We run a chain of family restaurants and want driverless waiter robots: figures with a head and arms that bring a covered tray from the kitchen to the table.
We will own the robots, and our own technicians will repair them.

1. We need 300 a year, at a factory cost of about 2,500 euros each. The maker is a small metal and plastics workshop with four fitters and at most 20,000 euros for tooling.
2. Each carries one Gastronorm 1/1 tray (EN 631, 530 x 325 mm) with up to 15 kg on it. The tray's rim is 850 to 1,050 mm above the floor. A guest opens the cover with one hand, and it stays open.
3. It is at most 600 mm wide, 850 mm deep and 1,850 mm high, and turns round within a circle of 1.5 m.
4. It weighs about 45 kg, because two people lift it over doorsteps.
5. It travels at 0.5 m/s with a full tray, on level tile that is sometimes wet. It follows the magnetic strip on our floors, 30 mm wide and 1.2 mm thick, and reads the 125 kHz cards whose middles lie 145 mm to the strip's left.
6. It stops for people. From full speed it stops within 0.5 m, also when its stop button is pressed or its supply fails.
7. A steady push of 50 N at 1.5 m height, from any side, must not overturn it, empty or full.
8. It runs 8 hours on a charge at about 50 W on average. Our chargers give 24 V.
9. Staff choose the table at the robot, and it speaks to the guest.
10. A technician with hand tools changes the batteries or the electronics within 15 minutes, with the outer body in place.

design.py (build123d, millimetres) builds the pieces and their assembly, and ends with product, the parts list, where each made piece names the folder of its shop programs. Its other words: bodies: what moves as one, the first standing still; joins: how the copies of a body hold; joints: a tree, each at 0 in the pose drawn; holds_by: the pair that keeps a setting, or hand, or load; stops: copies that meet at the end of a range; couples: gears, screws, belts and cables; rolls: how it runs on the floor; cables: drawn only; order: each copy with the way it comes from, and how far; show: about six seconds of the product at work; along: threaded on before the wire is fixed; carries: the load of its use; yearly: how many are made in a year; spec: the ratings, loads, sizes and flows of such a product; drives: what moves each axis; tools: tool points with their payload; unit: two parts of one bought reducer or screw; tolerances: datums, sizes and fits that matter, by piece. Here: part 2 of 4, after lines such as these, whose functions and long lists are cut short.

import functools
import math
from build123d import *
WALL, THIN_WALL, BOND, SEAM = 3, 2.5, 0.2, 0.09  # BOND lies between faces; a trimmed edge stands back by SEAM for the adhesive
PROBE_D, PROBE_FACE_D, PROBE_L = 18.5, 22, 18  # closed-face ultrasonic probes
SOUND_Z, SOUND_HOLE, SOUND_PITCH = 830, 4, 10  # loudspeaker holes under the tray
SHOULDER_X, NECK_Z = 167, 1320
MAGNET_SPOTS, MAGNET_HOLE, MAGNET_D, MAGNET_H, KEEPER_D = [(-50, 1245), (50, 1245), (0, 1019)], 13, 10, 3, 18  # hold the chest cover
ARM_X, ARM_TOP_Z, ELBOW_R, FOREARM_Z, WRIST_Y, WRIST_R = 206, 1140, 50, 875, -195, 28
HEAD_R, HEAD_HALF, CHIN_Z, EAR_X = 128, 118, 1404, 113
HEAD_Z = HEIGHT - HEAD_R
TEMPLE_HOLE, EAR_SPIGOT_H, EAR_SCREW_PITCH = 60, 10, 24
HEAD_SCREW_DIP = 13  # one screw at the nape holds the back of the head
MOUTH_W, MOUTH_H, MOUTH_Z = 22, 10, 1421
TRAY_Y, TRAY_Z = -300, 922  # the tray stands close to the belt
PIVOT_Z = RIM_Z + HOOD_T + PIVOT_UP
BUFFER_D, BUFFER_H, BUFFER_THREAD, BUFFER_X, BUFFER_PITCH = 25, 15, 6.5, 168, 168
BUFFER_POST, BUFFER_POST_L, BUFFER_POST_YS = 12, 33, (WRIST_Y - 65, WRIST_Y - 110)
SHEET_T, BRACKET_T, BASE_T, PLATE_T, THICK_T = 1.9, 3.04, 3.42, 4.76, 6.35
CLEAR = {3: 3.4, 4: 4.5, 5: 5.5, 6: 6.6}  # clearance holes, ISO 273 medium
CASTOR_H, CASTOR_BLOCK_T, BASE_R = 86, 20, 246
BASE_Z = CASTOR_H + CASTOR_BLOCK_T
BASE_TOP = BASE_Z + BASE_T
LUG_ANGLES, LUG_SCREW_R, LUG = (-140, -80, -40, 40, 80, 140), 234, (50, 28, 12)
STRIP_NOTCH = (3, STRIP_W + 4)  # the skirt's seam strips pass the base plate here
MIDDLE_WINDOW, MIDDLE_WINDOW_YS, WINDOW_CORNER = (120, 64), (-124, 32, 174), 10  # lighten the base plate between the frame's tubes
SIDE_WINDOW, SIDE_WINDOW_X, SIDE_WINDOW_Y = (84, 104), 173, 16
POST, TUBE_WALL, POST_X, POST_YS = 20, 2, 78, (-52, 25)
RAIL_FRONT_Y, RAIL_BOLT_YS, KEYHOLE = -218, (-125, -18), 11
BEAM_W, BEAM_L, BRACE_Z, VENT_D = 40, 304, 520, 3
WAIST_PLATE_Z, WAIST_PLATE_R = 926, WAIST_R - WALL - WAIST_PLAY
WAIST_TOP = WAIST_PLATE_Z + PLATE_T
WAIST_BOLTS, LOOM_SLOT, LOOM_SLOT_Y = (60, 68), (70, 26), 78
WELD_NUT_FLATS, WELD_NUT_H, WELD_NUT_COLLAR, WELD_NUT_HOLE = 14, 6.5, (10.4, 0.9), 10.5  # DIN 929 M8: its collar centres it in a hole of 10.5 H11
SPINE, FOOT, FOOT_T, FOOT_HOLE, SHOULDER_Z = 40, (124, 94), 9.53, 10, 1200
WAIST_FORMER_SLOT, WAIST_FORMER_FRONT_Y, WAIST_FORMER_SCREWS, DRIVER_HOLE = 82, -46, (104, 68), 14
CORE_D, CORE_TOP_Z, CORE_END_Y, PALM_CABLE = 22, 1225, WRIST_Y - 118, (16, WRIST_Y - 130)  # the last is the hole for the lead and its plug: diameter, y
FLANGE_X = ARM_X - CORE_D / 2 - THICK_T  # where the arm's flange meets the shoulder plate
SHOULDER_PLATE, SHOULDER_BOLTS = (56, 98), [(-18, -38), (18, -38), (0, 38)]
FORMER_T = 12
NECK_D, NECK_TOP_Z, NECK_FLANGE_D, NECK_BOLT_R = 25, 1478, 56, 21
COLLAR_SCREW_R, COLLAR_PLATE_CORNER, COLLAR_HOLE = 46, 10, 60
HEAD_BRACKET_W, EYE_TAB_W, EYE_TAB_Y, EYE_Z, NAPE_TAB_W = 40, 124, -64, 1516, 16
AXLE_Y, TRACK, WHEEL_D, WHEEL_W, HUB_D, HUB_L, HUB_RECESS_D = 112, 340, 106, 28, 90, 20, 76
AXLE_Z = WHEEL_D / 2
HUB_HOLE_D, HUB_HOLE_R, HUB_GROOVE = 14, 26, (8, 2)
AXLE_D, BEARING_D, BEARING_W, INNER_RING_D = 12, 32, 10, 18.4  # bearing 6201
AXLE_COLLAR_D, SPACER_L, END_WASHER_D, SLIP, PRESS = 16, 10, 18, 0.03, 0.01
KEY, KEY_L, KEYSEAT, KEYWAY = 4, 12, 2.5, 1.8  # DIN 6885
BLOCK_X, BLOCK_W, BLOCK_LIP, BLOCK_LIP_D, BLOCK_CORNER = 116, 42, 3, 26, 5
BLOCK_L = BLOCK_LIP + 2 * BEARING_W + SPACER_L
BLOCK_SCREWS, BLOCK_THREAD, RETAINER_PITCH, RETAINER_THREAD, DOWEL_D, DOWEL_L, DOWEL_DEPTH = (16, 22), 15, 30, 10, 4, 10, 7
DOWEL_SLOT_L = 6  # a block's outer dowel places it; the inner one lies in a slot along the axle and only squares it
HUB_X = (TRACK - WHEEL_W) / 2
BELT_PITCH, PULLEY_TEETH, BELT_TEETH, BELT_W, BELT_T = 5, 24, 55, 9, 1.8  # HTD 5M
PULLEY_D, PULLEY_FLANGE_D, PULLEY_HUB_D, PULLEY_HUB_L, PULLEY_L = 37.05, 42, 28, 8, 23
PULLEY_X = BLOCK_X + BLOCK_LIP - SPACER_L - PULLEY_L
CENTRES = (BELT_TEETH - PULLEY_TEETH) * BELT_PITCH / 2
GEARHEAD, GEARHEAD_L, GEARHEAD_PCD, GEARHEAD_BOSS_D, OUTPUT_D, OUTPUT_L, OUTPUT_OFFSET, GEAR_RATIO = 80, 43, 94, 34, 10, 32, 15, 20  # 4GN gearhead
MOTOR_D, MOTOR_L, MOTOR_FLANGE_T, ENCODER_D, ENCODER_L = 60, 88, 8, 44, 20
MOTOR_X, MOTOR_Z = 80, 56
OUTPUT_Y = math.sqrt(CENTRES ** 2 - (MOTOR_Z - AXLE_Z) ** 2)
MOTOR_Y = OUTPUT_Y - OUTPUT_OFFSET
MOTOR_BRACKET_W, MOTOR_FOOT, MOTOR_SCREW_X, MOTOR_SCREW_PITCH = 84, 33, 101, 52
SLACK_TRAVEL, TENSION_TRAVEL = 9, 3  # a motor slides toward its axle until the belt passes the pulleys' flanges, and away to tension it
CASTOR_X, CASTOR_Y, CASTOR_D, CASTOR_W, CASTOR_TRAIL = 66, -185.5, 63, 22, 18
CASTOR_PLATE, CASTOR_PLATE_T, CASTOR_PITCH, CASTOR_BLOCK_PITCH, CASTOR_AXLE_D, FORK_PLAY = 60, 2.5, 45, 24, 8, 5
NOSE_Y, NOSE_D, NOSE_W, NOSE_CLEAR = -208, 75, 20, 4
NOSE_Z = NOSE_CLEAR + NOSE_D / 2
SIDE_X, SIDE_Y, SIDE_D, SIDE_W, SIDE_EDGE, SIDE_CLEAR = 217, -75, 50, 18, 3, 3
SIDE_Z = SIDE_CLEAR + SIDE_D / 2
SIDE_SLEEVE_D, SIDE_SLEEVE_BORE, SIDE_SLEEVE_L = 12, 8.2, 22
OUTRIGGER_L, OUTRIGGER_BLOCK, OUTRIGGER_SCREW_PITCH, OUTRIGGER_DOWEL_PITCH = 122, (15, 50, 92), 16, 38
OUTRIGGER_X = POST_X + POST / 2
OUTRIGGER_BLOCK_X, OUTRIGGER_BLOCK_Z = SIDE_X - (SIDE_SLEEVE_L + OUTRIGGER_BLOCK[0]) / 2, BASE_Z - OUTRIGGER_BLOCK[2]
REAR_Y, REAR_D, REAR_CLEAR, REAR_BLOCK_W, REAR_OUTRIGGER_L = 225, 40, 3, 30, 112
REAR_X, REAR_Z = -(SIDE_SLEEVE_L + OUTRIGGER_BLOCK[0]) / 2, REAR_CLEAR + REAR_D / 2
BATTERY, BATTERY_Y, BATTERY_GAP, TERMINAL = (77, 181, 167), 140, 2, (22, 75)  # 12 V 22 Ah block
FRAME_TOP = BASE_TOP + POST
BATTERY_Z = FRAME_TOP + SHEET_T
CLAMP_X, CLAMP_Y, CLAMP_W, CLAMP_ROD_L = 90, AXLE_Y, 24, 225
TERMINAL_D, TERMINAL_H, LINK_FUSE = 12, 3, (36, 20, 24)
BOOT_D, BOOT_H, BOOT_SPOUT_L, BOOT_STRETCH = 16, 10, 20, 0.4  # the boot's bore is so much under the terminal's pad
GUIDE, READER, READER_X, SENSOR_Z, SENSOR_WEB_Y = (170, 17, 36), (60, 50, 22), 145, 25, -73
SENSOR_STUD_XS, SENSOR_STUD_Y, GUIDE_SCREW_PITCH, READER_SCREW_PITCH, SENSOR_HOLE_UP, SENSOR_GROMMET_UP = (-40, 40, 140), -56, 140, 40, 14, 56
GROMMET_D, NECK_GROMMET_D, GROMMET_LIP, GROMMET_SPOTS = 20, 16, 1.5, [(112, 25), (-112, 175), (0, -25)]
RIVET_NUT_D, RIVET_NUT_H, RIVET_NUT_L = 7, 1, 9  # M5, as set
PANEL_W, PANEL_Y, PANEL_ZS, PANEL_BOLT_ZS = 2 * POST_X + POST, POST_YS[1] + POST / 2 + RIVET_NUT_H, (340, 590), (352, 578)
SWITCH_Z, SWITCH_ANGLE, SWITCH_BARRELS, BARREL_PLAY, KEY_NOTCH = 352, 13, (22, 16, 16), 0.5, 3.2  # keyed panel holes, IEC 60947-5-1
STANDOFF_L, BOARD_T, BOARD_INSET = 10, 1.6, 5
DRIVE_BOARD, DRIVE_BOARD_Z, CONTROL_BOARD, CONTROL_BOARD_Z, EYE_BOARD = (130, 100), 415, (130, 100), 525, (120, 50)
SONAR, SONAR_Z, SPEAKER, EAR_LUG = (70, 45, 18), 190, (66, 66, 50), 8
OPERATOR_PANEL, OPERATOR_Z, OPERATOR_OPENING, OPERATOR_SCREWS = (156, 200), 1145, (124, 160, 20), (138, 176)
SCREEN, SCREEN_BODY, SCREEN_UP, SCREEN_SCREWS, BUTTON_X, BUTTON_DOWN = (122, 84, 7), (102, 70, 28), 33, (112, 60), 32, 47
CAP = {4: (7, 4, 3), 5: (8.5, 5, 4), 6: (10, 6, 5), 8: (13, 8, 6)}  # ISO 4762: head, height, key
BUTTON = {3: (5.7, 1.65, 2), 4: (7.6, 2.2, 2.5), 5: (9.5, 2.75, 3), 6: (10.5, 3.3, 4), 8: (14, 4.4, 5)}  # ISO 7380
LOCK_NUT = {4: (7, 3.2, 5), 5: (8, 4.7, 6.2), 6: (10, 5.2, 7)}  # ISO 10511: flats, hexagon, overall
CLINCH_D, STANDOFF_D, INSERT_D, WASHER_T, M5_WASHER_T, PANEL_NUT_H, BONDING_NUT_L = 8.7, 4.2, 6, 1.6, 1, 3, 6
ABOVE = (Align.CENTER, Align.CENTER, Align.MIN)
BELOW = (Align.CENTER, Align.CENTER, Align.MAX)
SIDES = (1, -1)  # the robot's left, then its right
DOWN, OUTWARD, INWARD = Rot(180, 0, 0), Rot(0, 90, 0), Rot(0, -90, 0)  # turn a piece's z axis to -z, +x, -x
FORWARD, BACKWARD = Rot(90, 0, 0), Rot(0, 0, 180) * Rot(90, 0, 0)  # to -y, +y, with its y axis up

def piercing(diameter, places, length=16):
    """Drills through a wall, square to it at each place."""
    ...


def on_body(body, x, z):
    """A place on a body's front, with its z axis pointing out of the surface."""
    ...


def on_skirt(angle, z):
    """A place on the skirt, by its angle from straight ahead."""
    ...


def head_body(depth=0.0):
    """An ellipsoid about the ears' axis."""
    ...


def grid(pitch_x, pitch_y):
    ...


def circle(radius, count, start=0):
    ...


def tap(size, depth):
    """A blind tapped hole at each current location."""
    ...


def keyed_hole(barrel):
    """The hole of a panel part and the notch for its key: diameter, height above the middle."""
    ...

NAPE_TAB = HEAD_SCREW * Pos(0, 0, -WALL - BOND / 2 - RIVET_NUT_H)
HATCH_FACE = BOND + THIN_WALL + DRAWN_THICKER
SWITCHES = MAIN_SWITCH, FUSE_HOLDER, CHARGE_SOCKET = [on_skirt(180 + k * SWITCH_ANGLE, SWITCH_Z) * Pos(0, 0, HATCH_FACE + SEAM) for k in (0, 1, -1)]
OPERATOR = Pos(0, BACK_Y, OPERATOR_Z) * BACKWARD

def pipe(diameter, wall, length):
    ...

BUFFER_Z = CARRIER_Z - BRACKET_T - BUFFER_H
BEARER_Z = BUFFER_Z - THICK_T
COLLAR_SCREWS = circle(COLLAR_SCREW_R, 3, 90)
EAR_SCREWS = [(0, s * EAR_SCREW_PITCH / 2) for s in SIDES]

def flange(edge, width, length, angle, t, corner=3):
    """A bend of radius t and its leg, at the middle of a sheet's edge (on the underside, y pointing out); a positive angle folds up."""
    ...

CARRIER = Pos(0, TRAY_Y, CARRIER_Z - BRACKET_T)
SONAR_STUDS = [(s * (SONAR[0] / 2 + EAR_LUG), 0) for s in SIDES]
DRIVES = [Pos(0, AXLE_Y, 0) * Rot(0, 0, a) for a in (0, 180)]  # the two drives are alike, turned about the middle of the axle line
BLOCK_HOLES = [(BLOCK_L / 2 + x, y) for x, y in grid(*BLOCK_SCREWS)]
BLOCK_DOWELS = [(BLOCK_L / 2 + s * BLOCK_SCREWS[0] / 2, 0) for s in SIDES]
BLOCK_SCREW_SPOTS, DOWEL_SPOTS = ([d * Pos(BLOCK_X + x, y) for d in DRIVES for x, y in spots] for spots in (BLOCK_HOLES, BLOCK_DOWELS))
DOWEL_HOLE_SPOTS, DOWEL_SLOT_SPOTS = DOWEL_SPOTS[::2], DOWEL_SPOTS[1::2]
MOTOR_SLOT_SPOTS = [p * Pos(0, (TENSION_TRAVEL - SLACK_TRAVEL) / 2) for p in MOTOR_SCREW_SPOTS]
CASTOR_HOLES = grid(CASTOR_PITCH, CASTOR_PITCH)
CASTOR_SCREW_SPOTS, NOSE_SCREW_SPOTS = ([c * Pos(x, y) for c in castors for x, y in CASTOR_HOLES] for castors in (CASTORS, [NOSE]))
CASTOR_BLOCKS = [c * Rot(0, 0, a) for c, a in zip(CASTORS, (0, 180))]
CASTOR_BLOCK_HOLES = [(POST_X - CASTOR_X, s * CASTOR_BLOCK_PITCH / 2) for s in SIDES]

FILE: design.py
CASTOR_BLOCK_SPOTS = [block * Pos(x, y) for block in CASTOR_BLOCKS for x, y in CASTOR_BLOCK_HOLES]
OUTRIGGERS = [Pos(0, SIDE_Y) * Rot(0, 0, a) for a in (0, 180)]  # their x points outward
OUTRIGGER_SCREWS, OUTRIGGER_DOWELS = ([(0, s * pitch / 2) for s in SIDES] for pitch in (OUTRIGGER_SCREW_PITCH, OUTRIGGER_DOWEL_PITCH))
OUTRIGGER_SCREW_SPOTS, OUTRIGGER_DOWEL_SPOTS = ([o * Pos(OUTRIGGER_BLOCK_X + x, y) for o in OUTRIGGERS for x, y in spots] for spots in (OUTRIGGER_SCREWS, OUTRIGGER_DOWELS))
REAR_SCREW_SPOTS = [Pos(x, REAR_Y + y) for x, y in OUTRIGGER_SCREWS]
RAIL_BOLT_SPOTS, CLAMP_SPOTS = [Pos(s * POST_X, y) for s in SIDES for y in RAIL_BOLT_YS], [Pos(s * CLAMP_X, CLAMP_Y) for s in SIDES]
LUG_SPOTS = [Rot(0, 0, a) * Pos(0, -LUG_SCREW_R) for a in LUG_ANGLES]
SENSOR_STUD_SPOTS = [Pos(x, SENSOR_STUD_Y) for x in SENSOR_STUD_XS]


def make_base_plate():
    with BuildPart() as base:
        with BuildSketch():
            Circle(BASE_R)
            with Locations(*(d * Pos(TRACK / 2, 0) for d in DRIVES)):
                RectangleRounded(WHEEL_W + 8, 60, 5, mode=Mode.SUBTRACT)
            with Locations(*((s * BASE_R, 0) for s in SIDES)):
                RectangleRounded(2 * STRIP_NOTCH[0], STRIP_NOTCH[1], 2, mode=Mode.SUBTRACT)
            with Locations(*((0, y) for y in MIDDLE_WINDOW_YS)):
                RectangleRounded(*MIDDLE_WINDOW, WINDOW_CORNER, mode=Mode.SUBTRACT)
            with Locations(*((s * SIDE_WINDOW_X, SIDE_WINDOW_Y) for s in SIDES)):
                RectangleRounded(*SIDE_WINDOW, WINDOW_CORNER, mode=Mode.SUBTRACT)
            with Locations(*MOTOR_SLOT_SPOTS):
                SlotCenterToCenter(SLACK_TRAVEL + TENSION_TRAVEL, CLEAR[6], rotation=90, mode=Mode.SUBTRACT)
            with Locations(*DOWEL_SLOT_SPOTS):
                SlotOverall(DOWEL_SLOT_L, DOWEL_D + SLIP, mode=Mode.SUBTRACT)
            for diameter, spots in ((CLEAR[6], BLOCK_SCREW_SPOTS + RAIL_BOLT_SPOTS + CASTOR_BLOCK_SPOTS + NOSE_SCREW_SPOTS + OUTRIGGER_SCREW_SPOTS + REAR_SCREW_SPOTS + CLAMP_SPOTS), (CLEAR[5], LUG_SPOTS),
                                    (CLEAR[4], OUTRIGGER_DOWEL_SPOTS), (5, SENSOR_STUD_SPOTS), (DOWEL_D + SLIP, DOWEL_HOLE_SPOTS), (GROMMET_D, GROMMET_SPOTS)):
                with Locations(*spots):
                    Circle(diameter / 2, mode=Mode.SUBTRACT)
        extrude(amount=BASE_T)
    return base.part


def make_castor_block():
    """A length of flat bar between a castor and the base plate; two screws draw it up to the rail."""
    with BuildPart() as block:
        Box(CASTOR_PLATE, CASTOR_PLATE, CASTOR_BLOCK_T, align=ABOVE)
        with Locations(*CASTOR_HOLES, *CASTOR_BLOCK_HOLES):
            Hole(6 / 2)
    return block.part


SIDE_AXLE_HOLE = Pos(OUTRIGGER_BLOCK[0] / 2, 0, SIDE_Z - OUTRIGGER_BLOCK_Z) * OUTWARD


def make_outrigger_block():
    """A length of flat bar that two screws draw up to an outrigger; a side wheel is screwed to its lower end."""
    with BuildPart() as block:
        Box(*OUTRIGGER_BLOCK, align=ABOVE)
        with Locations(*spots(OUTRIGGER_SCREWS, OUTRIGGER_BLOCK[2])):
            tap(6, BLOCK_THREAD)
        with Locations(*spots(OUTRIGGER_DOWELS, OUTRIGGER_BLOCK[2])):
            Hole((DOWEL_D - 2 * PRESS) / 2, DOWEL_DEPTH)
        with Locations(SIDE_AXLE_HOLE):
            Hole(8 / 2)
    return block.part


REAR_AXLE_HOLE = Pos(OUTRIGGER_BLOCK[0] / 2, 0, REAR_Z - OUTRIGGER_BLOCK_Z) * OUTWARD


def make_rear_outrigger_block():
    """Like an outrigger block, but narrow enough to stand between motor and skirt."""
    with BuildPart() as block:
        Box(OUTRIGGER_BLOCK[0], REAR_BLOCK_W, OUTRIGGER_BLOCK[2], align=ABOVE)
        with Locations(*spots(OUTRIGGER_SCREWS, OUTRIGGER_BLOCK[2])):
            tap(6, BLOCK_THREAD)
        with Locations(REAR_AXLE_HOLE):
            Hole(8 / 2)
    return block.part


TUBE_CORNER = 3
RAIL_L = AXLE_Y - BEAM_W / 2 - RAIL_FRONT_Y
POST_L = WAIST_PLATE_Z - FRAME_TOP
STRUT_L, TIE_L = POST_YS[1] - POST_YS[0] - POST, 2 * POST_X - POST
SPINE_Z, SPINE_TOP = WAIST_TOP + FOOT_T, NECK_Z + SEAM - PLATE_T
SPINE_L = SPINE_TOP - SPINE_Z
BAR_L = FLANGE_X - PLATE_T - SPINE / 2
NECK_L = NECK_TOP_Z - THICK_T - SPINE_TOP
# along the tube, diameter, the wall that it is drilled in
KEYHOLE_WALLS = ((KEYHOLE, BACKWARD), (CLEAR[6], FORWARD))  # the heads pass the upper wall and clamp the lower one
RAIL_HOLES = [(y - RAIL_FRONT_Y, diameter, wall) for y in (*RAIL_BOLT_YS, *(CASTOR_Y + y for _, y in CASTOR_BLOCK_HOLES)) for diameter, wall in KEYHOLE_WALLS]
BEAM_HOLES = [(BEAM_L / 2 + s * (BLOCK_X + x), diameter, Pos(y, 0) * wall) for s in SIDES for x, y in BLOCK_HOLES for diameter, wall in KEYHOLE_WALLS]
BEAM_HOLES += [(BEAM_L / 2 + s * CLAMP_X, CLEAR[6], wall) for s in SIDES for wall in (BACKWARD, FORWARD)]
OUTRIGGER_HOLES = [(OUTRIGGER_BLOCK_X - OUTRIGGER_X + x, diameter, Pos(y, 0) * wall) for x, y in OUTRIGGER_SCREWS for diameter, wall in KEYHOLE_WALLS]
REAR_OUTRIGGER_HOLES = [(REAR_Y + y - AXLE_Y - BEAM_W / 2, diameter, wall) for _, y in OUTRIGGER_SCREWS for diameter, wall in KEYHOLE_WALLS]
REAR_POST_HOLES = [(z - FRAME_TOP, RIVET_NUT_D, BACKWARD) for z in PANEL_BOLT_ZS]
FRONT_POST_HOLES = [(SOUND_Z - FRAME_TOP, RIVET_NUT_D, FORWARD)]
STRUT_HOLES, TIE_HOLES = ([(length / 2, VENT_D, FORWARD)] for length in (STRUT_L, TIE_L))


def square_tube(size, length, holes=(), width=None):
    """Along z from 0; a width along x makes it oblong."""
    with BuildPart() as tube:
        with BuildSketch():
            RectangleRounded(width or size, size, TUBE_CORNER)
            RectangleRounded((width or size) - 2 * TUBE_WALL, size - 2 * TUBE_WALL, TUBE_CORNER - TUBE_WALL, mode=Mode.SUBTRACT)
        extrude(amount=length)
        for z, diameter, wall in holes:
            with Locations(Pos(0, 0, z) * wall):
                Cylinder(diameter / 2, size, align=ABOVE, mode=Mode.SUBTRACT)
    return tube.part


def make_rail():
    return square_tube(POST, RAIL_L, RAIL_HOLES)


def make_axle_beam():
    """Takes the column's roll straight to the bearing blocks, whose screws hold it."""
    return square_tube(POST, BEAM_L, BEAM_HOLES, BEAM_W)


def make_outrigger():
    """Butts against a rail and takes a side wheel's load to it, past the base plate."""
    return square_tube(POST, OUTRIGGER_L, OUTRIGGER_HOLES, BEAM_W)


def make_rear_outrigger():
    """Butts against the axle beam and takes the rear wheel's load to it, under the batteries."""
    return square_tube(POST, REAR_OUTRIGGER_L, REAR_OUTRIGGER_HOLES)


def make_strut():
    """Two join front and rear posts, and two carry the rails on under the batteries."""
    return square_tube(POST, STRUT_L, STRUT_HOLES)


def make_post_tie():
    """One joins the front posts, and one the rails, in line with the outriggers."""
    return square_tube(POST, TIE_L, TIE_HOLES)


def make_front_post():
    return square_tube(POST, POST_L, FRONT_POST_HOLES)


def make_rear_post():
    return square_tube(POST, POST_L, REAR_POST_HOLES)


def make_spine():
    return square_tube(SPINE, SPINE_L)


def make_shoulder_bar():
    """Butts against the spine, whose side wall takes the tray's torque in shear."""
    return square_tube(SPINE, BAR_L)


def make_neck_tube():
    return pipe(NECK_D, TUBE_WALL, NECK_L)


def make_waist_plate():
    with BuildPart() as plate:
        with BuildSketch():
            Circle(WAIST_PLATE_R)
            Circle(GROMMET_D / 2, mode=Mode.SUBTRACT)
            with Locations(*((0, s * LOOM_SLOT_Y) for s in SIDES)):
                SlotOverall(*LOOM_SLOT, mode=Mode.SUBTRACT)
        extrude(amount=PLATE_T)
        with Locations(*grid(*WAIST_BOLTS)):
            Hole(WELD_NUT_HOLE / 2)
    return plate.part


def make_spine_foot():
    """Stiff enough to spread the tray's moment over the whole seam of the spine."""
    with BuildPart() as foot:
        with BuildSketch():
            RectangleRounded(*FOOT, 12)
            Circle(GROMMET_D / 2 + 2 * GROMMET_LIP, mode=Mode.SUBTRACT)
            with Locations(*grid(*WAIST_BOLTS)):
                Circle(FOOT_HOLE / 2, mode=Mode.SUBTRACT)  # M8, ISO 273 coarse
        extrude(amount=FOOT_T)
        with Locations(*grid(*WAIST_FORMER_SCREWS)):
            Hole(5 / 2)
    return foot.part


def shoulder_joint_plate(hole, thickness):
    with BuildPart() as plate:
        with BuildSketch():
            RectangleRounded(*SHOULDER_PLATE, 10)
            with Locations(*SHOULDER_BOLTS):
                Circle(hole / 2, mode=Mode.SUBTRACT)
        extrude(amount=thickness)
    return plate.part


def make_shoulder_plate():
    return shoulder_joint_plate(CLEAR[6], PLATE_T)


def make_arm_flange():
    return shoulder_joint_plate(6, THICK_T)


def make_arm_core():
    with BuildPart() as core:
        with BuildLine():
            FilletPolyline((0, 0, CORE_TOP_Z), (0, 0, FOREARM_Z), (0, CORE_END_Y, FOREARM_Z), radius=ELBOW_R)
        with BuildSketch(Plane.XY.offset(CORE_TOP_Z)):
            Circle(CORE_D / 2)
            Circle(CORE_D / 2 - TUBE_WALL, mode=Mode.SUBTRACT)
        sweep()
    return core.part


def make_buffer_post():
    """Welded to the side of the core, whose bore stays clear for a lead and its plug."""
    with BuildPart() as post:
        Box(BUFFER_POST, BUFFER_POST, BUFFER_POST_L, align=ABOVE)
        Hole(CLEAR[6] / 2)
    return post.part


NECK_BOLTS = [(s * NECK_BOLT_R, 0) for s in SIDES] + [(0, -NECK_BOLT_R)]


def make_collar_plate():
    with BuildPart() as plate:
        with BuildSketch() as outline:
            RegularPolygon(COLLAR_SCREW_R + 2 * COLLAR_PLATE_CORNER, 3, rotation=90)
            fillet(outline.vertices(), COLLAR_PLATE_CORNER)
            with Locations(*grid(*WAIST_BOLTS)):
                Circle(DRIVER_HOLE / 2, mode=Mode.SUBTRACT)
        extrude(amount=PLATE_T)
        Hole(NECK_D / 2 + BOND)
        with Locations(*COLLAR_SCREWS):
            Hole(4 / 2)
    return plate.part


def make_neck_flange():
    with BuildPart() as disc:
        add(pipe(NECK_FLANGE_D, (NECK_FLANGE_D - NECK_D) / 2 + TUBE_WALL, THICK_T))
        with Locations(*NECK_BOLTS):
            Hole(5 / 2)
    return disc.part


def board_holes(size):
    return grid(size[0] - 2 * BOARD_INSET, size[1] - 2 * BOARD_INSET)


EARS = [Pos(s * EAR_X, 0, HEAD_Z) * Rot(0, 0, 90 * s) * FORWARD for s in SIDES]
EYE_STANDOFFS = [Pos(x, EYE_TAB_Y + BRACKET_T, EYE_Z + z) * FORWARD for x, z in board_holes(EYE_BOARD)]


def make_head_bracket():
    """Two cheeks carry the ear caps, a tab in front the eye board, and a leaning tab behind takes the screw at the nape."""
    half, front, local = EAR_X - EAR_SPIGOT_H - 2 * BRACKET_T, EYE_TAB_Y + 2 * BRACKET_T, Pos(0, 0, -NECK_TOP_Z)
    dip, (_, y, z) = math.radians(HEAD_SCREW_DIP), (local * NAPE_TAB).position
    rise = (z - 2 * BRACKET_T * (1 - math.sin(dip))) / math.cos(dip)  # from the bend to the screw
    back = y - 2 * BRACKET_T * math.cos(dip) - rise * math.sin(dip)
    with BuildPart() as bracket:
        with BuildSketch():
            Rectangle(2 * half, HEAD_BRACKET_W)
            Rectangle(EYE_TAB_W, -front, align=(Align.CENTER, Align.MAX))
            Rectangle(NAPE_TAB_W, back, align=(Align.CENTER, Align.MIN))
            Circle(NECK_GROMMET_D / 2, mode=Mode.SUBTRACT)
            with Locations(*NECK_BOLTS):
                Circle(CLEAR[5] / 2, mode=Mode.SUBTRACT)
        extrude(amount=BRACKET_T)
        add([flange(Pos(s * half, 0) * Rot(0, 0, -90 * s), HEAD_BRACKET_W, HEAD_Z + HEAD_BRACKET_W / 2 - NECK_TOP_Z, 90, BRACKET_T, 12) for s in SIDES])
        add(flange(Pos(0, front) * Rot(0, 0, 180), EYE_TAB_W, EYE_Z + EYE_BOARD[1] / 2 - NECK_TOP_Z, 90, BRACKET_T))
        add(flange(Pos(0, back), NAPE_TAB_W, rise + NAPE_TAB_W / 2, 90 - HEAD_SCREW_DIP, BRACKET_T, 6))
        add(piercing(CLEAR[4], [local * ear * Pos(x, y, -EAR_SPIGOT_H) for ear in EARS for x, y in EAR_SCREWS]), mode=Mode.SUBTRACT)
        add(piercing(STANDOFF_D, [local * p for p in EYE_STANDOFFS]) + piercing(RIVET_NUT_D, [local * NAPE_TAB]), mode=Mode.SUBTRACT)
    return bracket.part


# ================================================================ drives and castors
RETAINER_HOLES = grid(RETAINER_PITCH, RETAINER_PITCH)
BLOCK_UP = BASE_Z - AXLE_Z
BLOCK_TOP = Pos(0, BLOCK_UP, 0) * Rot(-90, 0, 0) * Rot(0, 0, -90)  # its x runs along the bore
AXIAL = Rot(0, 0, 90) * FORWARD  # turns a piece's z axis along the axle, its y axis up


def block_outline():
    with BuildSketch() as outline:
        with Locations((0, -BLOCK_W / 2)):
            Rectangle(BLOCK_W, BLOCK_W / 2 + BLOCK_UP, align=(Align.CENTER, Align.MIN))
        fillet(outline.vertices().group_by(Axis.Y)[0], BLOCK_CORNER)
    return outline.face()


def make_bearing_block():
    """The bore runs along z, and y points up to the base plate."""
    with BuildPart() as block:
        extrude(block_outline(), amount=BLOCK_L)
        with Locations((0, 0, BLOCK_L)):
            CounterBoreHole(BLOCK_LIP_D / 2, BEARING_D / 2, BLOCK_L - BLOCK_LIP)
            CounterSinkHole(BLOCK_LIP_D / 2, BEARING_D / 2 + 0.5, 4, 90)
            with Locations(*RETAINER_HOLES):
                tap(4, RETAINER_THREAD)
        with Locations(*(BLOCK_TOP * Pos(x, y) for x, y in BLOCK_HOLES)):
            tap(6, BLOCK_THREAD)
        with Locations(*(BLOCK_TOP * Pos(x, y) for x, y in BLOCK_DOWELS)):
            Hole((DOWEL_D - 2 * PRESS) / 2, DOWEL_DEPTH)
            Hole(DOWEL_D / 2 - 0.1, DOWEL_DEPTH + 1)
    return block.part


def make_bearing_retainer():
    with BuildPart() as retainer:
        with BuildSketch():
            RectangleRounded(BLOCK_W, BLOCK_W, BLOCK_CORNER)
            Circle(BLOCK_LIP_D / 2, mode=Mode.SUBTRACT)
            with Locations(*RETAINER_HOLES):
                Circle(CLEAR[4] / 2, mode=Mode.SUBTRACT)
        extrude(amount=SHEET_T)
    return retainer.part


AXLE_X = PULLEY_X + 0.5  # both ends stop short, so that the end washers clamp
AXLE_STEPS = [(AXLE_D - SLIP, BLOCK_X + BLOCK_LIP - AXLE_X), (AXLE_D + PRESS, BLOCK_X + BLOCK_L - AXLE_X), (AXLE_COLLAR_D, HUB_X - AXLE_X),
              (AXLE_D - SLIP, HUB_X + HUB_L - 0.5 - AXLE_X)]  # diameter, end
AXLE_L = AXLE_STEPS[-1][1]
KEY_ZS = (PULLEY_L / 2 + 2, AXLE_STEPS[2][1] + HUB_L / 2 - 1)
AXLE_THREAD, AXLE_CENTRE_D = 9, 5.5
ON_AXLE_COLLAR, ON_AXLE_SEAT = [(AXLE_D + AXLE_COLLAR_D) / 4, 0, AXLE_STEPS[1][1]], [AXLE_STEPS[1][0] / 2, 0, AXLE_STEPS[1][1] - BEARING_W / 2]  # the faces that locate it


def make_axle():
    with BuildPart() as axle:
        for (diameter, end), start in zip(AXLE_STEPS, [0] + [end for _, end in AXLE_STEPS]):
            with Locations((0, 0, start)):
                Cylinder(diameter / 2, end - start, align=ABOVE)
        chamfer([axle.edges().sort_by(Axis.Z)[k] for k in (0, -1)], 0.5)
        with BuildSketch(Plane.XZ.offset(KEYSEAT - AXLE_D / 2)):
            with Locations(*((0, z) for z in KEY_ZS)):
                SlotOverall(KEY_L, KEY, rotation=90)
        extrude(amount=-KEY, mode=Mode.SUBTRACT)
        with Locations(DOWN, Pos(0, 0, AXLE_L)):
            tap(4, AXLE_THREAD)
            CounterSinkHole(1, AXLE_CENTRE_D / 2, 3, 90)
    return axle.part


SPACER_BORE = AXLE_D + 0.1


def make_axle_spacer():
    return pipe(AXLE_COLLAR_D, (AXLE_COLLAR_D - SPACER_BORE) / 2, SPACER_L)


RING_SPACER_D = BEARING_D - 0.1


def make_ring_spacer():
    """Stands between the outer rings, so that the retainer clamps both."""
    return pipe(RING_SPACER_D, (RING_SPACER_D - BLOCK_LIP_D) / 2, SPACER_L)


def make_end_washer():
    return pipe(END_WASHER_D, (END_WASHER_D - CLEAR[4]) / 2, BRACKET_T)


HUB_HOLES = circle(HUB_HOLE_R, 6)

def make_wheel_hub():
    with BuildPart() as hub:
        Cylinder(HUB_D / 2, WHEEL_W, align=ABOVE)
        with Locations((0, 0, WHEEL_W)):
            CounterBoreHole(AXLE_D / 2, HUB_RECESS_D / 2, WHEEL_W - HUB_L)
        chamfer(hub.edges().group_by(Axis.Z)[0].sort_by(SortBy.RADIUS)[0], 0.3)
        with BuildSketch(Plane.XZ):
            with Locations((HUB_D / 2, WHEEL_W / 2)):
                Rectangle(2 * HUB_GROOVE[1], HUB_GROOVE[0])  # keys the tread
        revolve(mode=Mode.SUBTRACT)
        Box(KEY, AXLE_D / 2 + KEYWAY, WHEEL_W, align=(Align.CENTER, Align.MIN, Align.MIN), mode=Mode.SUBTRACT)
        with Locations(*HUB_HOLES):
            Hole(HUB_HOLE_D / 2)
    return hub.part


def make_tyre():
    with BuildPart() as tyre:
        with BuildSketch(Plane.XZ) as section:
            with Locations((HUB_D / 2, 0)):
                Rectangle((WHEEL_D - HUB_D) / 2, WHEEL_W, align=Align.MIN)
            fillet(section.vertices().group_by(Axis.X)[-1], 5)
            with Locations((HUB_D / 2, WHEEL_W / 2)):
                Rectangle(2 * HUB_GROOVE[1], HUB_GROOVE[0])
        revolve()
    return tyre.part


GEARHEAD_HOLES = circle(GEARHEAD_PCD / 2, 4, 45)


def make_motor_bracket():
    """The web lies in the gearhead's face, about the motor's axis."""
    top = BASE_Z - MOTOR_Z - 2 * BRACKET_T
    with BuildPart() as bracket:
        with BuildSketch() as web:
            with Locations((0, top)):
                Rectangle(MOTOR_BRACKET_W, top + MOTOR_BRACKET_W / 2, align=(Align.CENTER, Align.MAX))
            fillet(web.vertices().group_by(Axis.Y)[0], 8)
            with Locations((OUTPUT_OFFSET, 0)):
                Circle(GEARHEAD_BOSS_D / 2 + BOND, mode=Mode.SUBTRACT)
            with Locations(*GEARHEAD_HOLES):
                Circle(CLEAR[5] / 2, mode=Mode.SUBTRACT)
        extrude(amount=BRACKET_T)
        add(flange(Pos(0, top), MOTOR_BRACKET_W, MOTOR_FOOT - 2 * BRACKET_T, 90, BRACKET_T, 5))
        add(piercing(CLINCH_D, [Pos(s * MOTOR_SCREW_PITCH / 2, BASE_Z - MOTOR_Z, MOTOR_SCREW_X - MOTOR_X) * FORWARD for s in SIDES]), mode=Mode.SUBTRACT)
    return bracket.part


def make_gearhead():
    with BuildPart() as case:
        with BuildSketch():
            RectangleRounded(GEARHEAD, GEARHEAD, 7)
        extrude(amount=-GEARHEAD_L)
        with Locations((OUTPUT_OFFSET, 0)):
            Cylinder(GEARHEAD_BOSS_D / 2, 4, align=ABOVE)
            Hole(OUTPUT_D / 2 + SLIP, 20)
        with Locations((0, 0, -GEARHEAD_L)):
            Cylinder(33, GEARHEAD_L - 14, align=ABOVE, mode=Mode.SUBTRACT)
        with Locations(*GEARHEAD_HOLES):
            Hole(CLEAR[5] / 2)
    return case.part


def make_gearhead_output():
    with BuildPart() as output:
        with Locations((0, 0, -14.2)):
            Cylinder(OUTPUT_D / 2, OUTPUT_L + 14.2, align=ABOVE)
            Cylinder(OUTPUT_OFFSET - 3.5, 12, align=BELOW)
        chamfer(output.edges().sort_by(Axis.Z)[-1], 0.5)
        with Locations((0, 1 - OUTPUT_D / 2, 7)):
            Box(OUTPUT_D, 2, OUTPUT_L, align=(Align.CENTER, Align.MAX, Align.MIN), mode=Mode.SUBTRACT)
    return output.part


def make_motor():
    """Flange, can and end shield, behind the gearhead."""
    with BuildPart() as motor:
        with BuildSketch():
            RectangleRounded(GEARHEAD, GEARHEAD, 7)
        extrude(amount=-MOTOR_FLANGE_T)
        with Locations(*GEARHEAD_HOLES):
            Hole(CLEAR[5] / 2)
        Cylinder(MOTOR_D / 2, MOTOR_L, align=BELOW)
        fillet(motor.edges().sort_by(Axis.Z)[0], 3)
        with Locations((0, 0, -10)):
            Cylinder(20.5, MOTOR_L - 20, align=BELOW, mode=Mode.SUBTRACT)
        Hole(3 + SLIP)
    return motor.part


def make_motor_rotor():
    with BuildPart() as rotor:
        with Locations((0, 0, 26)):
            Cylinder(3, MOTOR_L + 36, align=BELOW)
        with Locations((0, 0, -10.2)):
            Cylinder(20, MOTOR_L - 20.4, align=BELOW)
        with Locations((0, 0, -MOTOR_L - 6)):
            Cylinder(12, 4, align=BELOW)  # the encoder's magnet
    return rotor.part


def make_encoder():
    with BuildPart() as encoder:
        Cylinder(ENCODER_D / 2, ENCODER_L, align=BELOW)
        fillet(encoder.edges().sort_by(Axis.Z)[0], 3)
        Cylinder(ENCODER_D / 2 - 6, ENCODER_L - 6, align=BELOW, mode=Mode.SUBTRACT)
    return encoder.part


BELT_MIDDLE = (PULLEY_HUB_L + PULLEY_L) / 2


def pulley(bore):
    with BuildPart() as part:
        with BuildSketch(Plane.XY.offset(PULLEY_HUB_L)):
            Circle(PULLEY_D / 2)
            with PolarLocations(PULLEY_D / 2 - 0.5, PULLEY_TEETH):
                Circle(1.55, mode=Mode.SUBTRACT)
        extrude(amount=PULLEY_L - PULLEY_HUB_L)
        Cylinder(PULLEY_HUB_D / 2, PULLEY_HUB_L, align=ABOVE)
        with Locations((0, 0, PULLEY_HUB_L), (0, 0, PULLEY_L - 1.5)):
            Cylinder(PULLEY_FLANGE_D / 2, 1.5, align=ABOVE)
        Hole(bore / 2)
    return part.part


def make_axle_pulley():
    with BuildPart() as part:
        add(pulley(AXLE_D))
        Box(KEY, AXLE_D / 2 + KEYWAY, PULLEY_L, align=(Align.CENTER, Align.MIN, Align.MIN), mode=Mode.SUBTRACT)
    return part.part


def make_motor_pulley():
    with BuildPart() as part:
        add(pulley(OUTPUT_D + SLIP))
        with Locations(Pos(0, 0, PULLEY_HUB_L / 2) * FORWARD):
            Cylinder(4 / 2, PULLEY_HUB_D, align=ABOVE, mode=Mode.SUBTRACT)
    return part.part


def make_toothed_belt():
    # the teeth are left off
    with BuildPart() as belt:
        with BuildSketch():
            with Locations((CENTRES / 2, 0)):
                SlotCenterToCenter(CENTRES, PULLEY_D + 2 * BELT_T)
                SlotCenterToCenter(CENTRES, PULLEY_D, mode=Mode.SUBTRACT)
        extrude(amount=BELT_W / 2, both=True)
    return belt.part


def make_key():
    with BuildPart() as key:
        with BuildSketch():
            SlotOverall(KEY_L, KEY, rotation=90)
        extrude(amount=KEY)
    return key.part


def make_inner_ring():
    return pipe(INNER_RING_D, (INNER_RING_D - AXLE_D) / 2, BEARING_W)


def make_outer_ring():
    """With its balls and seals, which stand back from the faces."""
    with BuildPart() as ring:
        add(pipe(BEARING_D, 3.2, BEARING_W))
        with Locations((0, 0, BEARING_W / 2)):
            Cylinder(BEARING_D / 2 - 1, BEARING_W - 0.6)
        Hole(INNER_RING_D / 2 + 0.05)
    return ring.part


def make_castor_plate():
    with BuildPart() as plate:
        with BuildSketch():
            RectangleRounded(CASTOR_PLATE, CASTOR_PLATE, 7)
            with Locations(*CASTOR_HOLES):
                Circle(CLEAR[6] / 2, mode=Mode.SUBTRACT)
        extrude(amount=-CASTOR_PLATE_T)
        Cylinder(22, 8, align=BELOW)  # upper race
        Cylinder(6, 17, align=BELOW)  # kingpin
        with Locations((0, 0, -14.1)):
            Cylinder(13, 3, align=BELOW)  # lower race
    return plate.part


CASTOR_DROP = CASTOR_H - CASTOR_D / 2


def make_castor_fork():
    inside = CASTOR_W + FORK_PLAY
    with BuildPart() as fork:
        with BuildSketch(Plane.YZ):
            with BuildLine():
                Polyline((CASTOR_TRAIL - 9, 4 - CASTOR_DROP), (-20, -20), (-20, -11), (22, -11), (CASTOR_TRAIL + 10, -CASTOR_DROP))
                ThreePointArc((CASTOR_TRAIL + 10, -CASTOR_DROP), (CASTOR_TRAIL, -CASTOR_DROP - 10), (CASTOR_TRAIL - 9, 4 - CASTOR_DROP))
            make_face()
        extrude(amount=inside / 2 + CASTOR_PLATE_T, both=True)
        with Locations((0, 0, -8.05)):
            Cylinder(23, 6, align=BELOW)
        with Locations((0, 0, -14.05)):
            Box(inside, 100, 100, align=BELOW, mode=Mode.SUBTRACT)
        Hole(6.05, 15)
        with Locations(Pos(0, CASTOR_TRAIL, -CASTOR_DROP) * OUTWARD):
            Cylinder(CASTOR_AXLE_D / 2, inside + 7)
    return fork.part


def idler_wheel(diameter, width):
    with BuildPart() as wheel:
        Cylinder(diameter / 2, width)
        fillet(wheel.edges().filter_by(GeomType.CIRCLE), 7)
        with Locations((0, 0, width / 2), (0, 0, -width / 2)):
            Cylinder(diameter / 2 - 11, 12, mode=Mode.SUBTRACT)
        Cylinder(9, width + FORK_PLAY - 0.4)
        Hole(CASTOR_AXLE_D / 2 + 0.05)
    return wheel.part


def make_castor_wheel():
    return idler_wheel(CASTOR_D, CASTOR_W)


def make_nose_fork():
    """Plate, cheeks and axle of the fixed castor, below z = 0."""
    inside, drop = NOSE_W + FORK_PLAY, BASE_Z - NOSE_Z
    with BuildPart() as fork:
        with BuildSketch(Plane.YZ):
            with BuildLine():
                Polyline((-10, -drop), (-20, 0), (20, 0), (10, -drop))
                ThreePointArc((10, -drop), (0, -drop - 10), (-10, -drop))
            make_face()
        extrude(amount=inside / 2 + CASTOR_PLATE_T, both=True)
        Box(inside, 100, 100, align=BELOW, mode=Mode.SUBTRACT)
        with BuildSketch():
            RectangleRounded(CASTOR_PLATE, CASTOR_PLATE, 7)
            with Locations(*CASTOR_HOLES):
                Circle(CLEAR[6] / 2, mode=Mode.SUBTRACT)
        extrude(amount=-CASTOR_PLATE_T)
        with Locations(Pos(0, 0, -drop) * OUTWARD):
            Cylinder(CASTOR_AXLE_D / 2, inside + 7)
    return fork.part


def make_nose_wheel():
    return idler_wheel(NOSE_D, NOSE_W)


def bearing_wheel(diameter):
    with BuildPart() as wheel:
        Cylinder(diameter / 2, SIDE_W)
        fillet(wheel.edges().filter_by(GeomType.CIRCLE), SIDE_EDGE)
        with Locations(*((0, 0, s * SIDE_W / 2) for s in SIDES)):
            Cylinder(diameter / 2 - 8, 4, mode=Mode.SUBTRACT)
        Hole(SIDE_SLEEVE_D / 2 + 0.05)
    return wheel.part


def make_side_wheel():
    return bearing_wheel(SIDE_D)


def make_rear_wheel():
    return bearing_wheel(REAR_D)


def make_side_wheel_sleeve():
    """The fixed part of a side wheel's ball bearing, which the screw clamps to the block."""
    return pipe(SIDE_SLEEVE_D, (SIDE_SLEEVE_D - SIDE_SLEEVE_BORE) / 2, SIDE_SLEEVE_L)


# ================================================================ electrics
def make_battery():
    with BuildPart() as battery:
        Box(*BATTERY, align=ABOVE)
        fillet(battery.edges().filter_by(Axis.Z), 4)
        with Locations(*((TERMINAL[0], s * TERMINAL[1], BATTERY[2]) for s in SIDES)):
            Cylinder(TERMINAL_D / 2, TERMINAL_H, align=ABOVE)
            Hole(5 / 2, 8)
    return battery.part


LEAD_UP = TERMINAL_H + 2  # of a ring terminal's lead, above the battery


def make_terminal_boot():
    """Covers terminal and screw; the lead leaves by its spout, along y."""
    with BuildPart() as boot:
        Cylinder(BOOT_D / 2, BOOT_H, align=ABOVE)
        fillet(boot.edges().sort_by(Axis.Z)[-1], 2)
        with Locations(Pos(0, 0, LEAD_UP) * BACKWARD):
            Cylinder(3.5, BOOT_SPOUT_L, align=ABOVE)
            Cylinder(1.75, BOOT_SPOUT_L, align=ABOVE, mode=Mode.SUBTRACT)
        Cylinder((TERMINAL_D - BOOT_STRETCH) / 2, BOOT_H - 2, align=ABOVE, mode=Mode.SUBTRACT)
    return boot.part


def make_battery_tray():
    half_x, half_y, lip = BATTERY[0] + BATTERY_GAP / 2, BATTERY[1] / 2, 14
    local = Pos(0, -BATTERY_Y)
    with BuildPart() as tray:
        with BuildSketch():
            Rectangle(2 * half_x, 2 * half_y)
            with Locations(local * Pos(0, CLAMP_Y)):
                SlotCenterToCenter(2 * CLAMP_X, CLAMP_W)
            with Locations(*(local * p for p in CLAMP_SPOTS)):
                Circle(CLEAR[6] / 2, mode=Mode.SUBTRACT)
        extrude(amount=SHEET_T)
        add([flange(Rot(0, 0, a) * Pos(0, half_y), 2 * half_x, lip, 90, SHEET_T) for a in (0, 180)])
        add([flange(Pos(s * half_x, half_y / 2) * Rot(0, 0, -90 * s), 70, lip, 90, SHEET_T) for s in SIDES])
    return tray.part


LINK_FUSE_SCREWS = [(s * (LINK_FUSE[0] / 2 + EAR_LUG), 0) for s in SIDES]


def make_battery_clamp():
    """Of plastic, so that it cannot short the terminals when it is lifted out."""
    with BuildPart() as clamp:
        with BuildSketch():
            SlotCenterToCenter(2 * CLAMP_X, CLAMP_W)
            with Locations(*((s * CLAMP_X, 0) for s in SIDES)):
                Circle(CLEAR[6] / 2, mode=Mode.SUBTRACT)
        extrude(amount=FORMER_T)
        with Locations(*LINK_FUSE_SCREWS):
            Hole(4 / 2)
    return clamp.part


SENSOR_WEB = Pos(0, SENSOR_WEB_Y + SHEET_T, SENSOR_Z) * FORWARD
GUIDE_HOLES = [(s * GUIDE_SCREW_PITCH / 2, SENSOR_HOLE_UP) for s in SIDES]
READER_HOLES = [(s * READER_SCREW_PITCH / 2, SENSOR_HOLE_UP) for s in SIDES]


def make_sensor_bracket():
    """Aluminium, so that the strip's field reaches the sensor; the slots set the heights."""
    left, right, top = -GUIDE[0] / 2, READER_X + READER[0] / 2, BASE_Z - SENSOR_Z - 2 * SHEET_T
    with BuildPart() as bracket:
        with BuildSketch() as web:
            with Locations((left, 0)):
                Rectangle(right - left, top, align=Align.MIN)
            fillet(web.vertices().group_by(Axis.Y)[0], 5)
            with Locations(*GUIDE_HOLES, *((READER_X + x, y) for x, y in READER_HOLES)):
                SlotCenterToCenter(10, CLEAR[4], rotation=90, mode=Mode.SUBTRACT)
            with Locations((0, SENSOR_GROMMET_UP)):
                Circle(GROMMET_D / 2, mode=Mode.SUBTRACT)
        extrude(amount=SHEET_T)
        add(flange(Pos((left + right) / 2, top), right - left, 24, -90, SHEET_T))
        add(piercing(CLEAR[5], [SENSOR_WEB.inverse() * Pos(0, 0, BASE_Z) * p for p in SENSOR_STUD_SPOTS]), mode=Mode.SUBTRACT)
    return bracket.part


def sensor_box(size, holes):
    """Stands on its mounting face, y up from its sensing face."""
    with BuildPart() as box:
        Box(size[0], size[2], size[1], align=(Align.CENTER, Align.MIN, Align.MIN))
        fillet(box.edges().filter_by(Axis.Y).group_by(Axis.Z)[-1], 4)
        with Locations(*holes):
            Hole(4 / 2, 8)
    return box.part


def make_guide_sensor():
    return sensor_box(GUIDE, GUIDE_HOLES)


def make_card_reader():
    return sensor_box(READER, READER_HOLES)


PANEL = Pos(0, PANEL_Y, 0) * BACKWARD
PANEL_BOLTS = [(s * POST_X, z) for s in SIDES for z in PANEL_BOLT_ZS]
PANEL_STANDOFFS = [(x, z + y) for size, z in ((DRIVE_BOARD, DRIVE_BOARD_Z), (CONTROL_BOARD, CONTROL_BOARD_Z)) for x, y in board_holes(size)]


def make_board_panel():
    """Carries both boards, facing the hatch."""
    with BuildPart() as panel:
        with BuildSketch():
            with Locations((0, PANEL_ZS[0])):
                RectangleRounded(PANEL_W, PANEL_ZS[1] - PANEL_ZS[0], 6, align=(Align.CENTER, Align.MIN))
            for diameter, spots in ((CLEAR[5], PANEL_BOLTS), (STANDOFF_D, PANEL_STANDOFFS)):
                with Locations(*spots):
                    Circle(diameter / 2, mode=Mode.SUBTRACT)
        extrude(amount=SHEET_T)
    return panel.part


SPEAKER_PLATE = Pos(0, POST_YS[0] - POST / 2 - RIVET_NUT_H, SOUND_Z) * FORWARD
SPEAKER_STUDS = [(s * (SPEAKER[0] / 2 + EAR_LUG), 0) for s in SIDES]


def make_speaker_plate():
    with BuildPart() as plate:
        with BuildSketch():
            RectangleRounded(PANEL_W, SPEAKER[1], 6)
            for diameter, spots in ((CLEAR[5], [(s * POST_X, 0) for s in SIDES]), (4, SPEAKER_STUDS)):
                with Locations(*spots):
                    Circle(diameter / 2, mode=Mode.SUBTRACT)
        extrude(amount=SHEET_T)
    return plate.part


SCREEN_HOLES = grid(*SCREEN_SCREWS)
BUTTON_SPOTS = [(s * BUTTON_X, -BUTTON_DOWN) for s in SIDES]


def make_operator_panel():
    with BuildPart() as panel:
        with BuildSketch():
            RectangleRounded(*OPERATOR_PANEL, 12)
            with Locations((0, SCREEN_UP)):
                RectangleRounded(SCREEN_BODY[0] + 1, SCREEN_BODY[1] + 1, 2, mode=Mode.SUBTRACT)
                with Locations(*SCREEN_HOLES):
                    Circle(CLEAR[3] / 2, mode=Mode.SUBTRACT)
            for diameter, up in keyed_hole(22):
                with Locations(*((x, y + up) for x, y in BUTTON_SPOTS)):
                    Circle(diameter / 2, mode=Mode.SUBTRACT)
            with Locations(*grid(*OPERATOR_SCREWS)):
                Circle(CLEAR[4] / 2, mode=Mode.SUBTRACT)
        extrude(amount=SHEET_T)
    return panel.part


def bare_board(size):
    with BuildPart() as board:
        with BuildSketch():
            Rectangle(*size)
            with Locations(*board_holes(size)):
                Circle(3.2 / 2, mode=Mode.SUBTRACT)
        extrude(amount=BOARD_T)
    return board.part


def make_drive_board():
    return bare_board(DRIVE_BOARD)


def make_control_board():
    return bare_board(CONTROL_BOARD)


def make_eye_board():
    return bare_board(EYE_BOARD)


LUG_T = 2


def lugged_box(size, studs):
    with BuildPart() as box:
        with BuildSketch():
            RectangleRounded(*size[:2], 5)
        extrude(amount=size[2])
        with BuildSketch():
            SlotCenterToCenter(2 * studs[0][0], 14)
            with Locations(*studs):
                Circle(CLEAR[4] / 2, mode=Mode.SUBTRACT)
        extrude(amount=LUG_T)
    return box.part


def make_sonar_module():
    return lugged_box(SONAR, SONAR_STUDS)


def make_link_fuse():
    return lugged_box(LINK_FUSE, LINK_FUSE_SCREWS)


def make_loudspeaker():
    with BuildPart() as speaker:
        add(lugged_box(SPEAKER, SPEAKER_STUDS))
        with Locations((0, 0, SPEAKER[2])):
            Cone(10, 27, 10, align=BELOW, mode=Mode.SUBTRACT)
    return speaker.part


def make_probe():
    with BuildPart() as probe:
        Cylinder(PROBE_FACE_D / 2, 3, align=ABOVE)
        fillet(probe.edges().sort_by(Axis.Z)[-1], 2)
        Cylinder(PROBE_D / 2 - SEAM, PROBE_L, align=BELOW)
        chamfer(probe.edges().sort_by(Axis.Z)[0], 1)
    return probe.part


def make_microphone():
    with BuildPart() as microphone:
        with BuildSketch():
            SlotOverall(MOUTH_W + 6, 19)
        extrude(amount=-5)
    return microphone.part


def make_touch_screen():
    with BuildPart() as screen:
        with BuildSketch():
            RectangleRounded(*SCREEN[:2], 5)
        extrude(amount=SCREEN[2])
        with Locations((0, 0, SCREEN[2])):
            Box(95, 54, 1, align=BELOW, mode=Mode.SUBTRACT)
        with BuildSketch():
            RectangleRounded(*SCREEN_BODY[:2], 2)
        extrude(amount=-SCREEN_BODY[2])
        with Locations(*SCREEN_HOLES):
            Hole(3 / 2, 5)
    return screen.part


PANEL_PART_L = 36


def panel_part(barrel, bezel, head, height):
    """A threaded barrel with a key behind the panel, a bezel on it, and a head."""
    with BuildPart() as part:
        Cylinder(barrel / 2, 14, align=BELOW)
        Cylinder(barrel / 2 - 1, PANEL_PART_L, align=BELOW)
        Cylinder(bezel / 2, 3, align=ABOVE)
        with Locations((0, (barrel + BARREL_PLAY) / 2)):
            Cylinder(KEY_NOTCH / 2 - 0.2, 1.5, align=BELOW)
        Cylinder(head / 2, height, align=ABOVE)
        fillet(part.edges().sort_by(Axis.Z)[-1], 0.8)
    return part.part


def make_start_button():
    return panel_part(22, 26, 17, 4)


def make_stop_button():
    with BuildPart() as button:
        add(panel_part(22, 30, 20, 16))
        with Locations((0, 0, 14)):
            Cylinder(20, 12, align=ABOVE)
        fillet(button.edges().sort_by(Axis.Z)[-1], 8)
    return button.part


def make_main_switch():
    with BuildPart() as switch:
        add(panel_part(22, 28, 22, 6))
        Box(6, 20, 16, align=ABOVE)
    return switch.part


def make_fuse_holder():
    return panel_part(16, 20, 15, 13)


def make_charge_socket():
    """Its contacts are female, because the battery keeps them live."""
    with BuildPart() as socket:
        add(panel_part(16, 20, 16, 9))
        with Locations(*spots(circle(3.5, 3, 90), 9)):
            Hole(1.25, 7)
    return socket.part


# ================================================================ fasteners and small standard parts
@functools.cache
def screw(heads, size, length):
    """ISO 4762 ("cap") or ISO 7380 ("button"): the head stands on z = 0."""
    head, height, key = (CAP if heads == "cap" else BUTTON)[size]
    with BuildPart() as part:
        Cylinder(head / 2, height, align=ABOVE)
        fillet(part.edges().sort_by(Axis.Z)[-1], height * (0.1 if heads == "cap" else 0.8))
        Cylinder(size / 2, length, align=BELOW)
        with BuildSketch(Plane.XY.offset(height)):
            RegularPolygon(key / 2, 6, major_radius=False)
        extrude(amount=-0.55 * height, mode=Mode.SUBTRACT)
    return part.part


def make_set_screw():
    with BuildPart() as part:
        Cylinder(4 / 2, 8, align=BELOW)
        with BuildSketch():
            RegularPolygon(1, 6, major_radius=False)
        extrude(amount=-3, mode=Mode.SUBTRACT)
    return part.part


@functools.cache
def nut(size, flats, height, overall=0):
    with BuildPart() as part:
        with BuildSketch():
            RegularPolygon(flats / 2, 6, major_radius=False)
        extrude(amount=height)
        if overall:
            Cylinder(0.45 * flats, overall, align=ABOVE)
        Hole(size / 2)
    return part.part


def lock_nut(size):
    return nut(size, *LOCK_NUT[size])


def make_weld_nut():
    """As welded: its three projections have melted, and its collar stands below z = 0, in the plate."""
    with BuildPart() as part:
        add(nut(8, WELD_NUT_FLATS, WELD_NUT_H - WELD_NUT_COLLAR[1]))
        Cylinder(WELD_NUT_COLLAR[0] / 2, WELD_NUT_COLLAR[1], align=BELOW)
        Hole(8 / 2)
    return part.part


def collared(collar, height, shank, length, bore):
    """A collar above z = 0 and a shank below it."""
    with BuildPart() as part:
        Cylinder(collar / 2, height, align=ABOVE)
        Cylinder(shank / 2, length, align=BELOW)
        Hole(bore / 2)
    return part.part


def make_core_bush():
    # the ribs that grip the tube are left off
    bore = CORE_D - 2 * TUBE_WALL
    return collared(CORE_D - 2, 1, bore, 9, bore - 2.5)


def make_rivet_nut():
    """Its head stands on z = 0."""
    # the bulge behind the wall is left off
    return collared(10, RIVET_NUT_H, RIVET_NUT_D, RIVET_NUT_L, 5)


def grommet(length, width, grip):
    """For a hole or slot in a sheet that lies between z = -grip and z = 0."""
    with BuildPart() as part:
        for more, low, high, mode in ((0, -grip, 0, Mode.ADD), (1, 0, GROMMET_LIP, Mode.ADD), (1, -grip - GROMMET_LIP, -grip, Mode.ADD), (-1, -10, 10, Mode.SUBTRACT)):
            with BuildSketch(Plane.XY.offset(low)):
                SlotOverall(length + 2 * more * GROMMET_LIP, width + 2 * more * GROMMET_LIP) if length > width else Circle(width / 2 + more * GROMMET_LIP)
            extrude(amount=high - low, mode=mode)
    return part.part


def pin(diameter, length):
    with BuildPart() as part:
        Cylinder(diameter / 2, length, align=ABOVE)
        chamfer(part.edges().sort_by(Axis.Z)[-1], 0.3)
    return part.part


def make_clamp_rod():
    with BuildPart() as part:
        Cylinder(6 / 2, CLAMP_ROD_L, align=BELOW)
        chamfer(part.edges().sort_by(Axis.Z)[0], 0.6)
    return part.part


def make_magnet_keeper():
    """Its dimple stands in the shell's hole and meets the magnet."""
    with BuildPart() as part:
        Cylinder(KEEPER_D / 2, 1.5, align=BELOW)
        Cylinder(MAGNET_D / 2, WALL + 1.5 * BOND - MAGNET_H, align=ABOVE)
    return part.part


def make_bonding_nut():
    """A perforated base that is glued to the shell, and an M4 barrel."""
    with BuildPart() as part:
        Cylinder(10, 1.2, align=BELOW)
        Cylinder(4, BONDING_NUT_L, align=BELOW)
        with Locations(*circle(7, 6)):
            Hole(1.5)
        Hole(4 / 2)
    return part.part


def make_buffer():
    with BuildPart() as part:
        Cylinder(BUFFER_D / 2, BUFFER_H, align=ABOVE)
        with Locations(DOWN, Pos(0, 0, BUFFER_H)):
            Hole(6 / 2, BUFFER_THREAD)
    return part.part


def rubber_foot(diameter, height):
    with BuildPart() as part:
        Cone(0.42 * diameter, diameter / 2, height, align=BELOW)
    return part.part


def make_insert():
    with BuildPart() as part:
        Cylinder(INSERT_D / 2, 8, align=BELOW)
        Hole(5 / 2)
    return part.part


# ================================================================ places
def along_axle(x, y=0.0, z=AXLE_Z):
    """That place in both drives, with z pointing out along the axle."""
    return [drive * Pos(x, y, z) * AXIAL for drive in DRIVES]


def each(places, *moves):
    return [place * move for place in places for move in moves]


def raised(places, z, turn=Location()):
    return [place * Pos(0, 0, z) * turn for place in places]


def spots(points, z=0.0, turn=Location()):
    return [Pos(x, y, z) * turn for x, y in points]


BLOCKS, AXLES, HUBS = along_axle(BLOCK_X), along_axle(AXLE_X), along_axle(HUB_X)
BEARINGS = each(BLOCKS, Pos(0, 0, BLOCK_LIP), Pos(0, 0, BLOCK_L - BEARING_W))
END_WASHERS = each(along_axle(0), Pos(0, 0, PULLEY_X) * DOWN, Pos(0, 0, HUB_X + HUB_L))
GEARHEADS, OUTPUTS, MOTOR_PULLEYS = along_axle(MOTOR_X, MOTOR_Y, MOTOR_Z), along_axle(MOTOR_X, OUTPUT_Y, MOTOR_Z), along_axle(PULLEY_X, OUTPUT_Y, MOTOR_Z)
MOTORS = raised(GEARHEADS, -GEARHEAD_L)
RAIL_Z = BASE_TOP + POST / 2
SIDE_WHEELS = each(OUTRIGGERS, Pos(SIDE_X, 0, SIDE_Z) * OUTWARD)
REAR_WHEEL = Pos(REAR_X, REAR_Y, REAR_Z) * INWARD
STRUTS = [Pos(s * POST_X, y, z) * BACKWARD for y, z in ((POST_YS[0] + POST / 2, BRACE_Z), (AXLE_Y + BEAM_W / 2, RAIL_Z)) for s in SIDES]
BEARERS = [Pos(BUFFER_X, TRAY_Y, BEARER_Z), Pos(-BUFFER_X, TRAY_Y, BUFFER_Z) * Rot(0, 180, 0)]
BATTERIES = [Pos(0, BATTERY_Y, BATTERY_Z) * Rot(0, 0, a) * Pos((BATTERY[0] + BATTERY_GAP) / 2, 0) for a in (180, 0)]  # their terminals lie outward, far apart
TERMINALS = each(BATTERIES, *(Pos(TERMINAL[0], s * TERMINAL[1], BATTERY[2]) * Rot(0, 0, 90 + 90 * s) for s in SIDES))
SHOULDERS = [Pos(s * FLANGE_X, 0, SHOULDER_Z) * Rot(0, 0, 90 * s) * FORWARD for s in SIDES]
CLAMP_Z = BATTERY_Z + BATTERY[2]
CLAMP_TOP = Pos(0, CLAMP_Y, CLAMP_Z + FORMER_T)
WRISTS = [Pos(s * ARM_X, WRIST_Y, FOREARM_Z) for s in SIDES]
DRIVE_BOARD_PLACE, CONTROL_BOARD_PLACE = (PANEL * Pos(0, z, STANDOFF_L) for z in (DRIVE_BOARD_Z, CONTROL_BOARD_Z))
EYE_BOARD_PLACE = Pos(0, EYE_TAB_Y + BRACKET_T - STANDOFF_L, EYE_Z) * FORWARD
STANDOFFS = each([PANEL], *spots(PANEL_STANDOFFS)) + EYE_STANDOFFS
SONAR_SEAT = on_skirt(0, SONAR_Z) * Pos(0, 0, -WALL - 2 * BOND) * Rot(0, 0, 90)  # the skirt carries its own module, and so has one lead
SONAR_NUTS = each([SONAR_SEAT], *spots(SONAR_STUDS))
SONARS = SKIRT_SONAR, TRAY_SONAR = SONAR_SEAT * Pos(0, 0, -BONDING_NUT_L) * DOWN, CARRIER * DOWN
LOUDSPEAKER = SPEAKER_PLATE * Pos(0, 0, SHEET_T)
BOX_LUGS = each([TRAY_SONAR], *spots(SONAR_STUDS)) + each([LOUDSPEAKER], *spots(SPEAKER_STUDS))
POST_BOLTS = each([PANEL], *spots(PANEL_BOLTS, SHEET_T)) + each([LOUDSPEAKER], *(Pos(s * POST_X, 0) for s in SIDES))
START_BUTTON, STOP_BUTTON = (OPERATOR * Pos(x, y, SHEET_T) for x, y in BUTTON_SPOTS)
SWITCH_BACKS = raised(SWITCHES, -HATCH_FACE - SEAM - BOND, DOWN)  # the nuts bear with their corners on the hollow side of the hatch
MICROPHONE = on_body(head_body(WALL), 0, MOUTH_Z) * Pos(0, 0, -1)
PIVOT = Pos(0, TRAY_Y, PIVOT_Z)
PIVOT_ENDS = [PIVOT * turn for turn in (OUTWARD, INWARD)]
WHITE, TURQUOISE, FRAME_GREY = "#f4f3f0 paint", "#58c4cc paint", "dark grey paint"

if __name__ == "__main__":
    assembly = Compound(children=[
        Pos(0, 0, BASE_Z) * make_base_plate(),  # Base plate-1
        *[p * make_bearing_block() for p in BLOCKS],  # Bearing block
